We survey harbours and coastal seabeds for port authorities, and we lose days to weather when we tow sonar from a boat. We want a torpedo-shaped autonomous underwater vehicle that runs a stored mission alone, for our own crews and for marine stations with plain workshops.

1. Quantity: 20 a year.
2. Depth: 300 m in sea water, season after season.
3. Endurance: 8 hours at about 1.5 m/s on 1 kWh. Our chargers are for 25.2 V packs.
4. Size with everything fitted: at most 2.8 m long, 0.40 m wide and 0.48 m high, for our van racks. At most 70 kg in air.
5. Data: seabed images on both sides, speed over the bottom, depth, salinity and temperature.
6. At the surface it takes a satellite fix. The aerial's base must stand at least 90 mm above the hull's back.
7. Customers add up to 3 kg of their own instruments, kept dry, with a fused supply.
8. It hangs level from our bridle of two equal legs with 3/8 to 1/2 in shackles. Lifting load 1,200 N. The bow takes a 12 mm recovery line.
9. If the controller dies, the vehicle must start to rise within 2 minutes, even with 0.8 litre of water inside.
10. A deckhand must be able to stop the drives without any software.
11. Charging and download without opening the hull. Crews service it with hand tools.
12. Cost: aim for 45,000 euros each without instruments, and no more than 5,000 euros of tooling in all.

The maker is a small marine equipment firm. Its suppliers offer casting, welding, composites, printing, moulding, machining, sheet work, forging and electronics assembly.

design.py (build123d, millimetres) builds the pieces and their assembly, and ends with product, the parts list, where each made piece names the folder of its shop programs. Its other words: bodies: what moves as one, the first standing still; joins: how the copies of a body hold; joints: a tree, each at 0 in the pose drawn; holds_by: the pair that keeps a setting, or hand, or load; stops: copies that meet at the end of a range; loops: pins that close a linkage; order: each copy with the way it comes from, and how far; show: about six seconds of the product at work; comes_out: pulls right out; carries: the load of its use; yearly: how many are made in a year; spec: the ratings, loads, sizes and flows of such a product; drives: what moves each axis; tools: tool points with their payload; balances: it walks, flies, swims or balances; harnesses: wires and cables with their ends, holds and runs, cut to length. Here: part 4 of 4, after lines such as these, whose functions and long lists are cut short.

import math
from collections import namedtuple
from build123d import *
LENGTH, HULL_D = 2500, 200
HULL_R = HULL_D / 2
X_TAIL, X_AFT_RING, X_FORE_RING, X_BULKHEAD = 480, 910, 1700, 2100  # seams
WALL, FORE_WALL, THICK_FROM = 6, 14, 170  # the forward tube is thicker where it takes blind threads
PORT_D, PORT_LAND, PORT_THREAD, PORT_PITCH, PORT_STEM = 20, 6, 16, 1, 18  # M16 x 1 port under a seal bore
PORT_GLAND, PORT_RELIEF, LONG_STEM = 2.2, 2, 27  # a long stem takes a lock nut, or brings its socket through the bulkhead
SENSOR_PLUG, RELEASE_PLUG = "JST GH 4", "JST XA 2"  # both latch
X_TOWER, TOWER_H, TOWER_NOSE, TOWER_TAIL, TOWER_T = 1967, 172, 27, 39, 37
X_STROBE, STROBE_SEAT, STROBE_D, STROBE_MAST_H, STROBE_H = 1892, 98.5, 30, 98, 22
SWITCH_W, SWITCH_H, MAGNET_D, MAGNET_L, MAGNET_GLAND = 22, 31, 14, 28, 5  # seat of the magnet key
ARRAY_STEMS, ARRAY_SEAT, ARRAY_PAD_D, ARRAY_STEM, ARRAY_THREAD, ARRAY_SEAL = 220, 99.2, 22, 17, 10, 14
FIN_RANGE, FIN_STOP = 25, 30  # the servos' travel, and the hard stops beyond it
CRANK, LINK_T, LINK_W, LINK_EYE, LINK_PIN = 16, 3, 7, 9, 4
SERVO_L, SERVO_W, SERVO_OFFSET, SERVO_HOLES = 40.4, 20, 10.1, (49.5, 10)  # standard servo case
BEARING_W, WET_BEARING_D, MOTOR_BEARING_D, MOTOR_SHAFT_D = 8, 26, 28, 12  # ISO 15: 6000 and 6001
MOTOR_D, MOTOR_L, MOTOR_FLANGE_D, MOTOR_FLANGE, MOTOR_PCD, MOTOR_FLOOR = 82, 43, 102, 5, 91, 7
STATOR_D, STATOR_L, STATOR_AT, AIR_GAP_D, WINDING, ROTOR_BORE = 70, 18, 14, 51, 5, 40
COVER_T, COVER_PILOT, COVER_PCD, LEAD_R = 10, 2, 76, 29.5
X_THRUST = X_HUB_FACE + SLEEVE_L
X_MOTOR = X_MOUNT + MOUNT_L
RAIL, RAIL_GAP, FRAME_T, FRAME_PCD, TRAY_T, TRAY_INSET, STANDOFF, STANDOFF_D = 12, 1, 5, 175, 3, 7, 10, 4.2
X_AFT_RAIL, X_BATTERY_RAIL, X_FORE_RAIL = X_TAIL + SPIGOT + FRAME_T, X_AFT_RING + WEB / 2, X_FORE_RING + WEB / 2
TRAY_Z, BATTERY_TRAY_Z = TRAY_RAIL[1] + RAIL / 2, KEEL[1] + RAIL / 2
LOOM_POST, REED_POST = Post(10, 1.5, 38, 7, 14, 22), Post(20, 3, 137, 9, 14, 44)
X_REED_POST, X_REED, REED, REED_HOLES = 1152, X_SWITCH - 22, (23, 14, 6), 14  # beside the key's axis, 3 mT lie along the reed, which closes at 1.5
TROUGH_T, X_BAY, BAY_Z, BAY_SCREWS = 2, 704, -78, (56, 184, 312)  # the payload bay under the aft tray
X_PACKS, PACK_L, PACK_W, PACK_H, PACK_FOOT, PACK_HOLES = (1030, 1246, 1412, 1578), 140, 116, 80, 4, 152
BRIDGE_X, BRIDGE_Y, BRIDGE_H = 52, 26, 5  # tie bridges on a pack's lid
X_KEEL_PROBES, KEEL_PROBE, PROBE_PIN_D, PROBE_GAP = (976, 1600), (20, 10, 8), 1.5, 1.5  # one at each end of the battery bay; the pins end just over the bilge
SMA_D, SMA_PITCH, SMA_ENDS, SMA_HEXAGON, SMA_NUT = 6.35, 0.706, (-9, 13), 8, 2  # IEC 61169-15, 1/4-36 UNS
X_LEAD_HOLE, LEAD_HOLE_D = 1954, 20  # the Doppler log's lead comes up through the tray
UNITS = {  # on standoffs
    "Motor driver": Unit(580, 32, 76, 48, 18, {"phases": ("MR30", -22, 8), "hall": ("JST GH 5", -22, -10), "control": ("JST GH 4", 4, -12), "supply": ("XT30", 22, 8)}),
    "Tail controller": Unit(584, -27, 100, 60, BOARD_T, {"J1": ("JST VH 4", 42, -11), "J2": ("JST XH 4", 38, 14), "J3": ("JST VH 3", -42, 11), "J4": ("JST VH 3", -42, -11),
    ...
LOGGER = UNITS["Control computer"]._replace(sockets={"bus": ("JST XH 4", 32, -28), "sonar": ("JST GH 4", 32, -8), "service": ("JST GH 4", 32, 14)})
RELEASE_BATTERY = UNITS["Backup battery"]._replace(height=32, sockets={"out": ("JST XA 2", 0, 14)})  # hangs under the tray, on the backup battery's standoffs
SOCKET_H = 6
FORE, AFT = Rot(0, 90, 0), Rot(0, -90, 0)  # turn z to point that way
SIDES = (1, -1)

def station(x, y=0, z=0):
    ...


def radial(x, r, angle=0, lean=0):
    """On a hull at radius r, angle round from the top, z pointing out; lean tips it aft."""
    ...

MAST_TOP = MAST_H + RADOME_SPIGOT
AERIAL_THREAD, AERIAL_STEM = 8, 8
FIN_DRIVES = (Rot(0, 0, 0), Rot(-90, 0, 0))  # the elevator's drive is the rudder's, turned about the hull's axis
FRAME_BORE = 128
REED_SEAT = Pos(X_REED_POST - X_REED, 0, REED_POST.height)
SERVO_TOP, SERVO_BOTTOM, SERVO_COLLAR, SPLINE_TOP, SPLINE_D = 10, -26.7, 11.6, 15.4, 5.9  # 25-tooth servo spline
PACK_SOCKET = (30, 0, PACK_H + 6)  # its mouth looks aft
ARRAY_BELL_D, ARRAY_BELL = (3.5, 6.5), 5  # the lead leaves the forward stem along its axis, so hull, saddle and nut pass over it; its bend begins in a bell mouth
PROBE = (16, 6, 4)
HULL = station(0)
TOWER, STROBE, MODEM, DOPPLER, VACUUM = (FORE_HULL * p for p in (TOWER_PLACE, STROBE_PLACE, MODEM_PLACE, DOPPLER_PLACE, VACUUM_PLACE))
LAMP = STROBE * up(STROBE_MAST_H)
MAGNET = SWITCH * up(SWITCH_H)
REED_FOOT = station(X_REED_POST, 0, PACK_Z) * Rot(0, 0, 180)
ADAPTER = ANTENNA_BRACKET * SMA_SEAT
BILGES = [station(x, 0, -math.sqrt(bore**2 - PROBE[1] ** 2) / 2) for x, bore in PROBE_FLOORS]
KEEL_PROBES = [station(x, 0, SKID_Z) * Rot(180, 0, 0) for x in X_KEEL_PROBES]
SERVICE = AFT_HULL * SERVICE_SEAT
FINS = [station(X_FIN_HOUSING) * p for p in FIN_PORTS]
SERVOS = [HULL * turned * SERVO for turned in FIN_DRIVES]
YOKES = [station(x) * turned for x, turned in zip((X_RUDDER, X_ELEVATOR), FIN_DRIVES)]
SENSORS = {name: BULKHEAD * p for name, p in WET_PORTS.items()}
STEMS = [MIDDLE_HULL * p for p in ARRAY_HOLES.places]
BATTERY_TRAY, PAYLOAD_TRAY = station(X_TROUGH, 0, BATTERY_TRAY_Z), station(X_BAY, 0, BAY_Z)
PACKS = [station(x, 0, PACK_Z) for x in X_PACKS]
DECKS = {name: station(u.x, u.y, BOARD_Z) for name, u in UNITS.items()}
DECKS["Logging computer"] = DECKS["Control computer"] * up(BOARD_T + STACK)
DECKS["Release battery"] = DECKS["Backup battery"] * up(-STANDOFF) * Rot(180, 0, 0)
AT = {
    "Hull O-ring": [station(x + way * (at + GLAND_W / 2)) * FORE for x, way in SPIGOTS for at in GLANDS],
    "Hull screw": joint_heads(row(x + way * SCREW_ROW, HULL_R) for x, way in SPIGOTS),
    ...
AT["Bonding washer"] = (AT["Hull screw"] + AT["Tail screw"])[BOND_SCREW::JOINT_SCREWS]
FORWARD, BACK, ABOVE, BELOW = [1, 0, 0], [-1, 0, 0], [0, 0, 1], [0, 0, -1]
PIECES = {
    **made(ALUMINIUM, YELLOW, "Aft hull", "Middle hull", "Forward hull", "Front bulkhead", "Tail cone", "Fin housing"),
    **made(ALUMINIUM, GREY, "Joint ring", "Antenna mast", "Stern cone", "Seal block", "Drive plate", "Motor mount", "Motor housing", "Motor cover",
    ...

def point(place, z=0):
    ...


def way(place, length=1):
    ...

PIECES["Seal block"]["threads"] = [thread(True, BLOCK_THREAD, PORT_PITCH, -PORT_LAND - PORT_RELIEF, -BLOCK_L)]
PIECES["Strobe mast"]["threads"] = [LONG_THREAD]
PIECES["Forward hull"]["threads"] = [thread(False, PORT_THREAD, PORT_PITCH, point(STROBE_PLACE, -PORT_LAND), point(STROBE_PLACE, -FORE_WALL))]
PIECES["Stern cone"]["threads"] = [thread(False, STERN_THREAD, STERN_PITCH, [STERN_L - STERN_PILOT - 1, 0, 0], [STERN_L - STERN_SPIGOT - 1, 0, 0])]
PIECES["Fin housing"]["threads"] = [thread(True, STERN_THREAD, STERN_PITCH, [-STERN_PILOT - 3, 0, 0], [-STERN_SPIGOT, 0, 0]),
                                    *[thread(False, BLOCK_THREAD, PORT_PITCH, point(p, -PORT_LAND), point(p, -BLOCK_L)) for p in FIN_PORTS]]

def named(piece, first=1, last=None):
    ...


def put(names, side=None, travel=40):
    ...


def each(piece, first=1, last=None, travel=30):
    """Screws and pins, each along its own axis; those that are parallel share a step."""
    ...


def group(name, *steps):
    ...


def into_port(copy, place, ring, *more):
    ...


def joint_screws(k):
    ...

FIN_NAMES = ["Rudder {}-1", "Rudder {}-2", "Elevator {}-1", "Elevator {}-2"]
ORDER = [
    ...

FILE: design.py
    group("bulkhead", put("Front bulkhead-1"), *each("Key pin", 6, 6), put(named("Hull O-ring", 11, 12), BACK),
          *[step for k, (copy, p) in enumerate(zip(("Depth sensor-1", "Water sensor-1", "Blanking plug-1", "Weight release-1"), SENSORS.values()), 5) for step in into_port(copy, p, k)],
          *each("Release screw"), put("Bow anode-1", FORWARD), put("Bow anode screw-1", FORWARD), put("Tie rod-1", FORWARD)),
    put("@bulkhead", FORWARD, 60), *joint_screws(6),
    put("Nose shell-1", FORWARD, 340), *each("Nose screw"), put("Tow eye-1", FORWARD), put("Eye screw-1", BELOW),
    put("Burn bolt-1", BELOW, 90), put("Ejector spring-1", BELOW, 60), put("Drop weight-1", BELOW, 60), put("Seating spring-1", BELOW), put("Weight nut-1", BELOW),
    *[put(name.format("fin"), way(p), 80) for name, p in zip(FIN_NAMES, FINS)], *each("Fin screw"),
    put("Shaft sleeve-1", BACK, 60), put("Drive pin-1", ABOVE), put("Propeller-1", BACK), put("Spinner-1", BACK), put("End screw-1", BACK),
    group("key", put("Magnet key-1"), put("Key O-ring-1", BELOW)), put("@key", ABOVE),
]


def fin_bodies(k, name):
    return {name: [f"Yoke-{k}", f"Link pin-{2 * k}", *named(f"{name.title()} fin", 1, 2), *named(f"{name.title()} shaft", 1, 2), *named("Fin screw", 2 * k - 1, 2 * k)],
            f"{name} servo": [f"Servo output-{k}", f"Servo arm-{k}", f"Arm screw-{k}", f"Link pin-{2 * k - 1}"],
            f"{name} link": [f"{name.title()} link-1"]}


def fin_joints(k, name):
    axis = way(SERVOS[k - 1])
    return [{"name": name, "type": "hinge", "on": "hull", "moves": name, "at": point(YOKES[k - 1]), "axis": axis, "range": [-FIN_RANGE, FIN_RANGE]},
            {"name": f"{name} servo", "type": "hinge", "on": "hull", "moves": f"{name} servo", "at": point(SERVOS[k - 1], SERVO_TOP), "axis": axis},
            {"name": f"{name} link", "type": "hinge", "on": name, "moves": f"{name} link", "at": point(AT["Link pin"][2 * k - 1], LINK_T / 2), "axis": axis}]


# ================================================================ wiring
# VBAT    25.2 V, 13 A: four packs, each with its own fuse, shunt and monitor, to the power board's J1 to J4 (Battery loom); charged through J5 (Service lead).
# VMOTOR  25.2 V, 9.5 A, 15 A peak: behind main switch, propulsion cut-out and a 12 A fuse, to the motor driver (Motor supply).
# +24V    behind the main switch, four fused branches, each with the CAN bus (the buses): TAIL 5 A (3.3 A at 21 V with both servos stalled),
#         COMPUTER 2 A (0.7 A), FORE 3 A (1.4 A), and PAYLOAD 2 A on the free socket J10.
# +7V4    1.4 A, 4 A stalled, for each servo from its own 5 A converter on the tail controller (servo leads); the angle sensors are inside the servos.
# +5V     1.2 A of 3 on the sensor board, with a very fast fuse for each of radio (1 A), strobe (0.75 A), attitude unit, depth and water sensor (0.25 A);
#         the backup battery keeps it up while the release is armed. Doppler log and modem have a 0.75 A fuse each in their 24 V.
# VRELEASE  24 V, 0.3 to 0.8 A: the release battery, or the bus through a 1.5 A fuse and a diode, feeds only the burn wire (Release lead) with its arming latch and timer.
#         Once armed, the timer fires the wire 30 s after the controller's last heartbeat; the controller can also fire it by a line of its own.
# The motor's phases and Hall sensors go to the motor driver, which the tail controller commands (Throttle).
# Leak probes: the tail's goes to the tail controller, those of the aft and battery bays to the power board, and those of the forward bay to the sensor board.
# Ethernet runs from the logging computer to the service socket, and through the sonar processor to the radio's WLAN.
# Stop: the magnet key closes the reed switch, which alone feeds the main switch; pulling it by its lanyard cuts all drives without any software.
# If the power board's controller hangs, its watchdog chip resets it, and the propulsion cut-out falls open.
# Every lead between two sections, or between a tube and its chassis, has a plug at the mouth of that tube.
def at(x, y, z):
    return point(station(x, y, z))


def plug(name, socket, **more):
    box = {**UNITS, "Logging computer": LOGGER, "Release battery": RELEASE_BATTERY}[name]
    if "folder" in PIECES[name]:
        return {"board": f"{name}-1", "ref": socket, "keyed": "coloured housing and label", **more}
    kind, x, y = box.sockets[socket]
    return {"on": f"{name}-1", "by": kind, "at": point(DECKS[name] * Pos(x, y), box.height + SOCKET_H), "out": way(DECKS[name]), "row": [0, 1, 0], "keyed": "coloured housing and label", **more}


def lead(copy, place, z, out=-1, **more):
    """Where a unit's own wires leave it."""
    return {"on": copy, "by": "lead", "at": point(place, z), "out": way(place, out), **more}


def probe_lead(k):
    return lead(f"Leak probe-{k}", BILGES[k - 1] * Pos(PROBE[0] / 2, 0, PROBE[2] / 2) * FORE, 0, 1)


def keel_probe_lead(k):
    """It leaves to starboard, below the trim weights."""
    length, width, height = KEEL_PROBE
    return lead(f"Keel probe-{k}", KEEL_PROBES[k - 1] * Pos(3 - length / 2, width / 2, height - 2) * Rot(-90, 0, 0), 0, 1)


def on_adapter(end, **more):
    return {"on": "Antenna adapter-1", "by": "SMA", "at": point(ADAPTER, SMA_ENDS[end]), "out": (BACK, FORWARD)[end], "row": [0, 1, 0], "keyed": "label", **more}


def post(k, d):
    return {"tie": f"Loom post-{k}", "at": point(AT["Loom post"][k - 1] * Pos(LOOM_POST.foot + LOOM_POST.top / 2 + 2, 0), LOOM_POST.height + d / 2), "along": FORWARD}


def bridges(side, bundles, **more):
    """Ties on the packs' lids, from aft forward."""
    places = [(k, p * Pos(end * BRIDGE_X, side * BRIDGE_Y)) for k, p in enumerate(PACKS, 1) for end in (-1, 1)]
    return {f"t{n}": {"tie": f"Battery pack-{k}", "at": point(p, PACK_H + BRIDGE_H + d / 2), "along": FORWARD, **more} for n, ((k, p), d) in enumerate(zip(places, bundles), 1)}


def tape(copy, spot):
    return {"by": "tape", "on": copy, "at": spot, "along": FORWARD}


def on_wall(copy, x, angle, d, wall=WALL):
    return tape(copy, point(HULL * radial(x, HULL_R - wall - d / 2 - 0.2, angle)))


def under_tray(x, y):
    return tape("Forward tray-1", at(x, y, TRAY_Z - 1.2))


def on_pack_end(k, end, y):
    return {**tape(f"Battery pack-{k}", point(PACKS[k - 1] * Pos(end * (PACK_L / 2 + 1), y), PACK_H / 2)), "along": ABOVE}


def on_frame(angle, d):
    return {**tape("Tail frame-1", point(HULL * radial(X_AFT_RAIL - FRAME_T / 2, (FRAME_BORE - d) / 2, angle))), "after": "Frame screw-1"}


def service_loop(x, y, side):
    """One turn of slack, so that a hull joint can be drawn 150 mm apart and unplugged."""
    return [at(x, y + 24 * side, 14), at(x + 8, y + 2 * side, -20), at(x + 16, y - 20 * side, 14), at(x + 26, y - 10 * side, 44)]


PAIRS = {  # inline plugs: kind, place, the way toward the first harness, the two ends, and the step after which they are joined
    "service": ("JST SM 4", (862, 0, 64), [0, 1, 0], "Service lead.c", "Service link.a", "@aft section"),
    "aft data": ("JST SM 4", (850, -28, 42), FORWARD, "Middle bus.c", "Aft data link.a", "@battery chassis"),
    "bus": ("JST SM 4", (1668, -20, 52), BACK, "Middle bus.b", "Forward bus.a", "@forward chassis"),
    "forward data": ("JST SM 4", (1668, 2, 54), BACK, "Middle bus.d", "Forward data link.a", "@forward chassis"),
    "port": ("JST SM 2", (1668, 46, 34), BACK, "Port array lead.b", "Port array link.a", "@forward chassis"),
    "starboard": ("JST SM 2", (1668, -46, 34), BACK, "Starboard array lead.b", "Starboard array link.a", "@forward chassis"),
    "doppler": ("JST SM 4", (2056, 0, -58), [0, 1, 0], "Doppler lead.b", "Doppler link.a", "@forward section"),
}


def inline(name, half):
    kind, spot, out, *ends, after = PAIRS[name]
    return {"by": kind, "at": at(*spot), "out": [v * SIDES[half] for v in out], "row": [0, 1, 0] if out[0] else FORWARD, "mates": ends[1 - half], "after": after, "keyed": "coloured housing and label"}


def wires(nets, size, amps, a="a", b="b", first=1, onto=1):
    """Pin for pin; a supply and its return carry the current."""
    signal = iter(("yellow", "green", "blue", "white"))
    colours = ["black" if net == "GND" else "red" if net[0] in "+V" or net in ("CHARGE", "BACKUP", "BURN") else next(signal) for net in nets]
    return [[net, f"{a}.{first + k}", f"{b}.{onto + k}", f"{size} {colour}", amps if colour in ("red", "black") or "GND" not in nets else 0.02] for k, (net, colour) in enumerate(zip(nets, colours))]


def probe_wires(bay, aft, fore, to):
    """The two probes of a bay share one plug."""
    return wires(leaks(bay)[:2], "AWG26 PTFE", 0.01, aft, to) + wires(leaks(bay)[2:], "AWG26 PTFE", 0.01, fore, to, onto=3)


def loom(name, after, a, b, via, cores, cover="twisted", **holds):
    carried = {"cables": [{**cores, "from": "a", "to": "b"}]} if isinstance(cores, dict) else {"wires": cores}
    return {"name": name, "after": after, "ends": {"a": a, "b": b}, "holds": holds, "runs": [{"via": ["a", *via, "b"], **({"cover": cover} if cover else {})}], **carried}


def bus(branch):
    return [f"+24V_{branch}", "GND", "CANH", "CANL"]


def leaks(bay):
    return [f"LEAK_{bay}1", "GND", f"LEAK_{bay}2", "GND"]


def serial(rail, name):
    return [rail, "GND", f"{name}_TX", f"{name}_RX"]


def servo_lead(k, name, socket, angle, lengths):
    side = HULL * FIN_DRIVES[k - 1]
    return loom(f"{name.title()} servo lead", "@drive", lead(f"Servo case-{k}", SERVOS[k - 1] * Pos(SERVO_OFFSET, 0, SERVO_BOTTOM + 4) * FORE, 0, 1), plug("Tail controller", socket, after="Frame screw-1"),
                [75, point(side * Pos(372, 52, -19)), point(side * Pos(392, 54, -20)), "t", lengths[0], point(side * Pos(455, 50, -16)), "f", lengths[1]], wires([name, f"+7V4_{name}", "GND"], "AWG22 silicone", 1.4),
                t=tape("Motor housing-1", point(side * radial(X_MOTOR + 33, MOTOR_D / 2 + 2, -110))), f=on_frame(angle, 3.8))


def array_leads(k, name, side):
    """Taped along the middle hull, with a turn of slack before its plug; a link goes on to the sonar processor."""
    tapes = {f"t{n}": on_wall("Middle hull-1", x, -side * angle, ECHO_CABLE["d"]) for n, (x, angle) in enumerate(((1360, 110), (1450, 92), (1540, 74)), 1)}
    slack = [at(x, side * y, z) for x, y, z in ((1592, 72, 22), (1616, 64, 42), (1594, 56, 64), (1571, 53, 44), (1594, 50, 24))]
    return [loom(f"{name.title()} array lead", "Array nut-4", lead(f"Sonar array-{k}", STEMS[2 * k - 2], ARRAY_BELL - ARRAY_STEM), {**inline(name, 0), "fitted_in_place": True},
                 [66, "t1", 99, "t2", 99, "t3", 250, *slack], ECHO_CABLE, None, **tapes),
            loom(f"{name.title()} array link", "Post screw-5", inline(name, 1), plug("Sonar processor", name), [95, at(1726, side * 32, 50)], ECHO_CABLE, None)]


def bulkhead_lead(name, copy, kind, socket, via, cores, **holds):
    """Plugged into the dry end of a fitting while the bulkhead is held 100 mm off the hull."""
    fitting = {"on": copy, "by": kind, "at": point(SENSORS[name], -LONG_STEM), "out": BACK, "row": [0, 1, 0], "keyed": "coloured housing and label"}
    return loom(f"{name.title()} lead", "Post screw-5", fitting, plug("Sensor board", socket), via, cores, **holds)


ETHERNET = ["TX+", "TX-", "RX+", "RX-"]
DATA_CABLE = {"kind": "4x0.08 screened data cable", "d": 3.2, "cores": [[net, str(k), str(k), colour, 0.02] for k, (net, colour) in enumerate(zip(ETHERNET, ("yellow", "orange", "white", "blue")), 1)]}
ECHO_CABLE = {"kind": "2x0.08 screened cable, thin-wall ETFE", "d": 2.2, "cores": [["ECHO", "1", "1", "white", 0.2], ["RETURN", "2", "2", "brown", 0.2]]}
COAX = {"kind": "coax", "d": 1.8}
WINDINGS = station(X_MOTOR + STATOR_AT + STATOR_L + WINDING) * FORE
OVER_PACKS = ["t1", 110, "t2", 118, "t3", 110, "t4", 66, "t5", 110, "t6", 66, "t7"]
HARNESSES = [
    servo_lead(1, "RUDDER", "J3", -22, (150, 90)),
    servo_lead(2, "ELEVATOR", "J4", 70, (150, 55)),
    loom("Motor phases", "Frame screw-1", lead("Motor windings-1", WINDINGS * Pos(0, LEAD_R), 0, 1, pitch=1.9, row=ABOVE), plug("Motor driver", "phases", fitted_in_place=True),
         [110, at(445, LEAD_R, 0), "f", 75, at(546, 46, 46)], wires(["PHASE_U", "PHASE_V", "PHASE_W"], "AWG16 PTFE", 9.5), "sleeve", f=on_frame(-66, 5.2)),
    loom("Hall sensors", "Frame screw-1", lead("Motor windings-1", WINDINGS * Pos(0, -LEAD_R), 1.2, 1, pitch=1, row=ABOVE), plug("Motor driver", "hall"),
         [120, at(445, -LEAD_R, 0), "f", 90], wires(["+5V_HALL", "GND", "HALL_A", "HALL_B", "HALL_C"], "AWG26 PTFE", 0.03), f=on_frame(22, 2.6)),
    loom("Throttle", "Post screw-1", plug("Tail controller", "J2"), plug("Motor driver", "control"), [85, at(604, 4, 32)], wires(["GND", "THROTTLE", "REVERSE", "TACHO"], "AWG26 PTFE", 0.02)),
    loom("Motor supply", "Post screw-1", plug("Power board", "J6"), plug("Motor driver", "supply"), [70, at(772, 50, 32), "p1", 105, "p2", 80, at(612, 50, 40)],
         wires(["GND", "VMOTOR"], "AWG16 PTFE", 9.5), "braid", p1=post(3, 4.8), p2=post(1, 4.8)),
    loom("Tail bus", "Post screw-1", plug("Power board", "J7"), plug("Tail controller", "J1"), [60, at(772, -54, 20), "p1", 105, "p2", 60, at(624, -54, 20)],
         wires(bus("TAIL"), "AWG20 PTFE", 2.5), "braid", p1=post(4, 4.7), p2=post(2, 4.7)),
    loom("Computer bus", "Post screw-1", plug("Power board", "J8"), plug("Logging computer", "bus"), [90, at(752, -25, 40)], wires(bus("COMPUTER"), "AWG22 PTFE", 0.6)),
    loom("Leak lead", "@cone", probe_lead(1), plug("Tail controller", "J5", after="Frame screw-1"),
         [140, at(462, -10, -70), at(484, -52, -22), "f", 130, at(546, -50, 22), at(572, -12, 28)], wires(["LEAK", "GND"], "AWG26 PTFE", 0.01), f=on_frame(92, 2)),
    loom("Aft leak lead", "Socket nut-1", probe_lead(2), plug("Power board", "J13", after="@aft section"), [70, "t1", 75, "t2", 150, "t3", 80],
         wires(["LEAK_AFT", "GND"], "AWG26 PTFE", 0.01), t1=on_wall("Aft hull-1", 775, 180, 1.7), t2=on_wall("Aft hull-1", 845, 172, 1.7), t3={**on_wall("Aft hull-1", 864, 90, 1.7), "along": ABOVE}),
    {"name": "Service lead", "after": "Socket nut-1",
     "ends": {"a": lead("Service socket-1", SERVICE, -20), "b": plug("Power board", "J5", after="@aft section"), "c": inline("service", 0)},
     "holds": {f"t{n}": tape("Aft hull-1", at(x, 0, HULL_R - WALL - 2.4)) for n, x in enumerate((720, 800), 1)},
     "runs": [{"via": ["a", 105, at(656, 0, 60), "t1", 84, "t2"], "cover": "braid"}, {"via": ["t2", 145, at(838, 6, 56), at(872, 6, 40), "b"], "cover": "twisted"},
              {"via": ["t2", 130, at(828, 30, 76), at(850, 46, 66), "c"], "cover": "twisted"}],
     "wires": wires(["GND", "CHARGE"], "AWG20 PTFE", 4) + wires(ETHERNET, "AWG26 PTFE", 0.02, b="c", first=3)},
    loom("Service link", "Post screw-1", inline("service", 1), plug("Logging computer", "service"), [190, at(846, -42, 64), at(800, -14, 56), at(748, 12, 46)], wires(ETHERNET, "AWG26 PTFE", 0.02)),
    loom("Aft data link", "Post screw-1", inline("aft data", 1), plug("Logging computer", "sonar"), [135, at(752, -12, 50)], DATA_CABLE, None),
    {"name": "Battery loom", "after": "Pack screw-1",
     "ends": {**{f"pack{k}": {"on": f"Battery pack-{k}", "by": "XT30", "at": point(p * Pos(*PACK_SOCKET)), "out": BACK, "row": [0, 1, 0]} for k, p in enumerate(PACKS, 1)},
              **{f"in{k}": plug("Power board", f"J{k}", after="@battery chassis") for k in (1, 2, 3, 4)}},
     "holds": {**bridges(1, (7.6, 6.8, 6.8, 5.8, 5.8, 4.6, 4.6)), "y": {"at": at(915, 26, 40), "along": FORWARD}},
     "runs": [*[{"via": [f"pack{k}", 80, f"t{2 * k - 1}"], "cover": "twisted"} for k in (1, 2, 3, 4)],
              {"via": ["y", 225, *service_loop(928, 26, 1), *OVER_PACKS], "cover": "braid"},
              *[{"via": ["y", length, f"in{k}"], "cover": "twisted"} for k, length in enumerate((56, 70, 80, 93), 1)]],
     "wires": [w for k in (1, 2, 3, 4) for w in wires(["GND", f"VPACK{k}"], "AWG18 PTFE", 3.3, f"pack{k}", f"in{k}")]},
    {"name": "Middle bus", "after": "Reed screw-1",
     "ends": {"a": plug("Power board", "J9", after="@battery chassis"), "b": inline("bus", 0), "c": inline("aft data", 0), "d": inline("forward data", 0),
              "e": plug("Power board", "J11", after="@battery chassis"), "f": lead("Reed switch-1", REED_FOOT * REED_SEAT * Pos(REED[0] / 2, -REED[1] / 4, REED[2] / 2) * FORE, 0, 1),
              "g": keel_probe_lead(1), "h": keel_probe_lead(2), "i": plug("Power board", "J12", after="@battery chassis")},
     "holds": {**bridges(-1, 7 * [6] + [2]), "y": {"at": at(915, -26, 36), "along": FORWARD}, "z": {"at": at(1600, -10, 54), "along": FORWARD},
               "p1": on_pack_end(1, -1, -44), "p2": on_pack_end(4, 1, -26)},
     "runs": [{"via": ["a", 55, "y"], "cover": "twisted"}, ["c", 56, "y"], {"via": ["e", 55, "y"], "cover": "twisted"}, {"via": ["f", 140, at(1040, -20, 48), "t1"], "cover": "twisted"},
              {"via": ["y", 225, *service_loop(928, -26, -1), *OVER_PACKS, 280, at(1566, -8, 36), at(1552, 28, 42), at(1516, 24, 50), at(1510, -8, 56), at(1550, -20, 58), "z"], "cover": "braid"},
              ["z", 60, "d"], {"via": ["z", 60, "b"], "cover": "twisted"}, {"via": ["i", 70, "y"], "cover": "twisted"},
              {"via": ["g", 100, at(952, -20, -79), at(940, -26, -66), at(952, -38, -46), "p1", 90, "t1"], "cover": "twisted"},
              {"via": ["h", 140, at(1608, -16, -76), at(1654, -16, -74), at(1669, -18, -65), at(1657, -24, -46), "p2", 70, "t8", 110, "t7"], "cover": "twisted"}],
     "wires": wires(bus("FORE"), "AWG22 PTFE", 1.2) + wires(["KEY", "MAIN_ON"], "AWG26 PTFE", 0.01, "e", "f") + probe_wires("MID", "g", "h", "i"),
     "cables": [{**DATA_CABLE, "from": "c", "to": "d"}]},
    loom("Forward bus", "Post screw-5", inline("bus", 1), plug("Sensor board", "J1"), [175, at(1740, -40, 58), "p1", 105, "p2", 70], wires(bus("FORE"), "AWG22 PTFE", 1.2), "braid", p1=post(6, 4.2), p2=post(8, 4.2)),
    loom("Forward data link", "Post screw-5", inline("forward data", 1), plug("Sonar processor", "data"), [135, at(1762, -14, 54)], DATA_CABLE, None),
    *array_leads(1, "port", 1),
    *array_leads(2, "starboard", -1),
    loom("Radio network", "Post screw-5", plug("Radio unit", "network"), plug("Sonar processor", "radio"), [150, at(1892, -4, 36), at(1816, -8, 44)], wires(ETHERNET, "AWG26 PTFE", 0.02)),
    loom("Sonar supply", "Post screw-5", plug("Sensor board", "J2"), plug("Sonar processor", "supply"), [70, "p1", 105, "p2", 80, at(1802, 44, 38)],
         wires(["+24V_FORE", "GND", "PING"], "AWG22 PTFE", 0.5), "braid", p1=post(7, 3.8), p2=post(5, 3.8)),
    loom("Backup lead", "Post screw-5", plug("Sensor board", "J3"), plug("Backup battery", "out"), [150, at(1955, 16, 26), at(1870, 10, 36)], wires(["+24V_FORE", "GND", "BACKUP"], "AWG22 PTFE", 1.5)),
    loom("Radio lead", "Post screw-5", plug("Sensor board", "J4"), plug("Radio unit", "data"), [80, at(1962, 8, 16), at(1936, 24, 22)], wires(serial("+5V_RADIO", "RADIO"), "AWG26 PTFE", 0.6)),
    loom("Attitude lead", "Post screw-5", plug("Sensor board", "J5"), plug("Attitude unit", "data"), [90, at(1944, -23, 26)], wires(serial("+5V_ATTITUDE", "ATTITUDE"), "AWG26 PTFE", 0.1)),
    loom("Antenna lead", "Stem nut-2", lead("Antenna-1", TOWER, MAST_TOP - AERIAL_STEM), on_adapter(1, after="@forward section", fitted_in_place=True),
         [195, at(X_TOWER, 0, 82), at(1976, -26, 60), "t", 120, at(2062, -48, 46), at(2082, -58, 14)], COAX, None, t=tape("Forward hull-1", point(HULL * radial(2020, HULL_R - FORE_WALL - 1.1, 40)))),
    loom("Antenna link", "Adapter nut-1", on_adapter(0), plug("Radio unit", "aerial"), [180, at(1986, -56, 14), at(1960, -20, 44), at(1916, 18, 52)], COAX, None),
    loom("Strobe lead", "@forward section", lead("Strobe-1", LAMP, -PORT_STEM), plug("Sensor board", "J8", fitted_in_place=True),
         [325, at(X_STROBE, 0, 66), at(1930, 28, 62), at(2025, 24, 36)], wires(["+5V_STROBE", "STROBE"], "AWG24 PTFE", 0.4)),
    loom("Modem lead", "@forward section", lead("Acoustic modem-1", MODEM, -LONG_STEM), plug("Sensor board", "J7"), [85, at(2034, -14, 36)], wires(serial("+24V_MODEM", "MODEM"), "AWG22 PTFE", 0.2)),
    loom("Doppler lead", "Doppler screw-1", lead("Doppler log-1", DOPPLER, 0), inline("doppler", 0), [165, at(1976, 6, -66), at(2036, 44, -58)], wires(serial("+24V_DOPPLER", "DOPPLER"), "AWG22 PTFE", 0.2)),
    loom("Doppler link", "Post screw-5", inline("doppler", 1), plug("Sensor board", "J6"),
         [320, at(2036, -44, -56), at(1968, -10, -48), at(X_LEAD_HOLE, 0, -34), at(X_LEAD_HOLE, 0, -10), at(1972, -8, 30), at(2025, -20, 24)], wires(serial("+24V_DOPPLER", "DOPPLER"), "AWG22 PTFE", 0.2)),
    {"name": "Forward leak lead", "after": "Doppler screw-1",
     "ends": {"a": probe_lead(3), "b": probe_lead(4), "c": plug("Sensor board", "J13", after="@forward section")},
     "holds": {"t1": on_wall("Forward hull-1", 1830, -162, 1.7), **{f"t{n}": on_wall("Forward hull-1", x, -162, 2.1, FORE_WALL) for n, x in enumerate((1890, 1975, 2060), 2)}},
     "runs": [{"via": ["a", 75, "t1", 70, "t2", 90, "t3", 90, "t4", 140, at(2080, 26, -58), at(2086, 24, -24), at(2084, 20, 14), "c"], "cover": "twisted"}, {"via": ["b", 38, "t4"], "cover": "twisted"}],
     "wires": probe_wires("FORE", "a", "b", "c")},
    bulkhead_lead("depth", "Depth sensor-1", SENSOR_PLUG, "J9", [200, at(2060, 22, 58), at(2010, 36, 58), at(2004, 44, 40), at(2046, 36, 28)], wires(["+5V_DEPTH", "GND", "SCL", "SDA"], "AWG26 PTFE", 0.02)),
    bulkhead_lead("water", "Water sensor-1", SENSOR_PLUG, "J10", [200, at(2030, 66, 14), at(2022, 62, 36), at(2066, 46, 42), at(2064, 14, 30)], wires(serial("+5V_WATER", "WATER"), "AWG26 PTFE", 0.05)),
    bulkhead_lead("release", "Weight release-1", RELEASE_PLUG, "J11", [150, at(2030, -4, -36), at(2014, -20, -36), at(2034, -34, -32), "t", 110, at(2086, -32, -18), at(2082, -24, 18), at(2068, -16, 20)],
                  wires(["BURN", "GND"], "AWG24 PTFE", 1), t=under_tray(2068, -34)),
    loom("Release battery lead", "Release battery screw-1", plug("Release battery", "out"), plug("Sensor board", "J12"),
         [100, at(1862, -14, -74), at(1884, -10, -44), "t1", 95, at(1942, -4, -34), at(X_LEAD_HOLE - 2, -2, -26), at(X_LEAD_HOLE - 2, -6, -12), "t2", 130, at(1958, -56, -4), at(1972, -52, 20), at(2006, -44, 22)],
         wires(["VRELEASE", "GND"], "AWG24 PTFE", 1), t1=under_tray(1915, -6), t2={**tape("Forward tray-1", at(X_LEAD_HOLE, -34, TRAY_Z + TRAY_T + 1.2)), "along": [0, 1, 0]}),
]

FIN_PAIRS = ((1, "rudder"), (2, "elevator"))
product = {
    "name": "Torpedo-shaped autonomous underwater vehicle (AUV)",
    "yearly": 20,
    "pieces": PIECES,

    "bodies": {
        "hull": ["Middle hull-1"],
        "magnet key": ["Magnet key-1", "Key O-ring-1"],
        **fin_bodies(*FIN_PAIRS[0]),
        **fin_bodies(*FIN_PAIRS[1]),
        # Motor and propeller are two shafts that don't touch: magnets join them through the barrier and slip at 2.5 N m. One body here
        "propeller": ["Propeller-1", "Spinner-1", "End screw-1", "Propeller shaft-1", "Inner magnet-1", "Outer magnet-1", "Coupling pin-1", "Motor shaft-1", "Motor rotor-1",
                      *[copy for piece in ("Drive pin", "Shaft sleeve", "Wet bearing inner", "Motor bearing inner") for copy in named(piece, 1, 2)]],
    },
    "joins": [
        ["Motor stator-1", "Motor housing-1", "glue"], ["Motor rotor-1", "Motor shaft-1", "glue"],
        *[[f"Leak probe-{k}", floor, "glue"] for k, floor in enumerate(("Tail cone-1", "Aft hull-1", "Forward hull-1", "Forward hull-1"), 1)],
        ["Coupling pin-1", "Motor shaft-1", "press"], ["Circlip-1", "Stern cone-1", "snap"], ["Grommet-1", "Forward tray-1", "snap"],
        *[[f"{piece}-{k}", shaft, "press"] for k in (1, 2) for piece, shaft in (("Drive pin", "Propeller shaft-1"), ("Wet bearing inner", "Propeller shaft-1"), ("Motor bearing inner", "Motor shaft-1"))],
        *[[pin, bar, "press"] for pin, bar in zip(named("Guide pin"), [*named("Tray rail"), *named("Battery rail"), "Keel rail-1"])],
        *[[pin, seat, "press"] for pin, seat in zip(named("Key pin"), ("Tail cone-1", "Joint ring-1", "Joint ring-1", "Joint ring-2", "Joint ring-2", "Front bulkhead-1"))],
        *[[bush, f"Seal block-{k // 2 + 1}", "press"] for k, bush in enumerate(named("Fin bush"))],
        *[[post, "Aft tray-1" if place.position.X < X_AFT_RING else "Forward tray-1", "press"] for post, place in zip(named("Standoff"), AT["Standoff"])],
    ],
    "joints": [*fin_joints(*FIN_PAIRS[0]), *fin_joints(*FIN_PAIRS[1]),
               {"name": "propeller", "type": "hinge", "on": "hull", "moves": "propeller", "at": point(station(X_THRUST + BEARING_W / 2)), "axis": FORWARD},
               {"name": "magnet key", "type": "slide", "on": "hull", "moves": "magnet key", "at": point(MAGNET, -MAGNET_L / 2), "axis": ABOVE, "range": [0, MAGNET_L + 2],
                "comes_out": True, "holds_by": ["Key O-ring-1", "Switch block-1"]}],
    "stops": [{"joint": "magnet key", "at": 0, "between": ["Magnet key-1", "Switch block-1"]}],
    "loops": [{"between": [f"{name} link", f"{name} servo"], "at": point(AT["Link pin"][2 * k - 2], LINK_T / 2), "axis": way(SERVOS[k - 1])} for k, name in FIN_PAIRS],
    # each servo turns its fins at 1:1, through arm, link and yoke
    "drives": [*[{"joint": name, "by": [f"Servo case-{k}", f"Servo output-{k}"], "rated": 1.1, "peak": 3.2, "speed": 60, "brake": False} for k, name in FIN_PAIRS],
               {"joint": "propeller", "by": ["Motor stator-1", "Motor rotor-1"], "rated": 1.2, "peak": 2, "speed": 9000, "brake": False}],
    "tools": [{"on": "Payload tray-1", "at": point(PAYLOAD_TRAY, TROUGH_T), "payload_kg": 3}],  # instruments, in the place of the bay weights
    "harnesses": HARNESSES,
    "carries": [{"on": ["Lifting lug-1", "Forward lifting lug-1"], "newtons": 1200, "way": ABOVE}],  # hoisted at twice its weight
    "order": ORDER,
    "balances": True,
    "spec": {"size": [LENGTH, None, None], "grams": 58500, "depth_m": 300, "volts": 25.2, "watts": 110, "run_hours": 8, "ip": 68, "use": "marine, salt water, outdoor", "rpm": 1500},
    "show": [{"move": {"propeller": 720}, "seconds": 1, "steady": True},
             {"move": {"propeller": 1800, "elevator": FIN_RANGE}, "seconds": 1.2, "steady": True},
             {"move": {"propeller": 2880, "elevator": 0, "rudder": FIN_RANGE}, "seconds": 1.2, "steady": True},
             {"move": {"propeller": 3960, "rudder": -FIN_RANGE}, "seconds": 1.2, "steady": True},
             {"move": {"propeller": 5040, "rudder": 0, "elevator": -FIN_RANGE}, "seconds": 1.2, "steady": True},
             {"move": {"propeller": 5760, "elevator": 0}, "seconds": 0.8, "steady": True}],
}
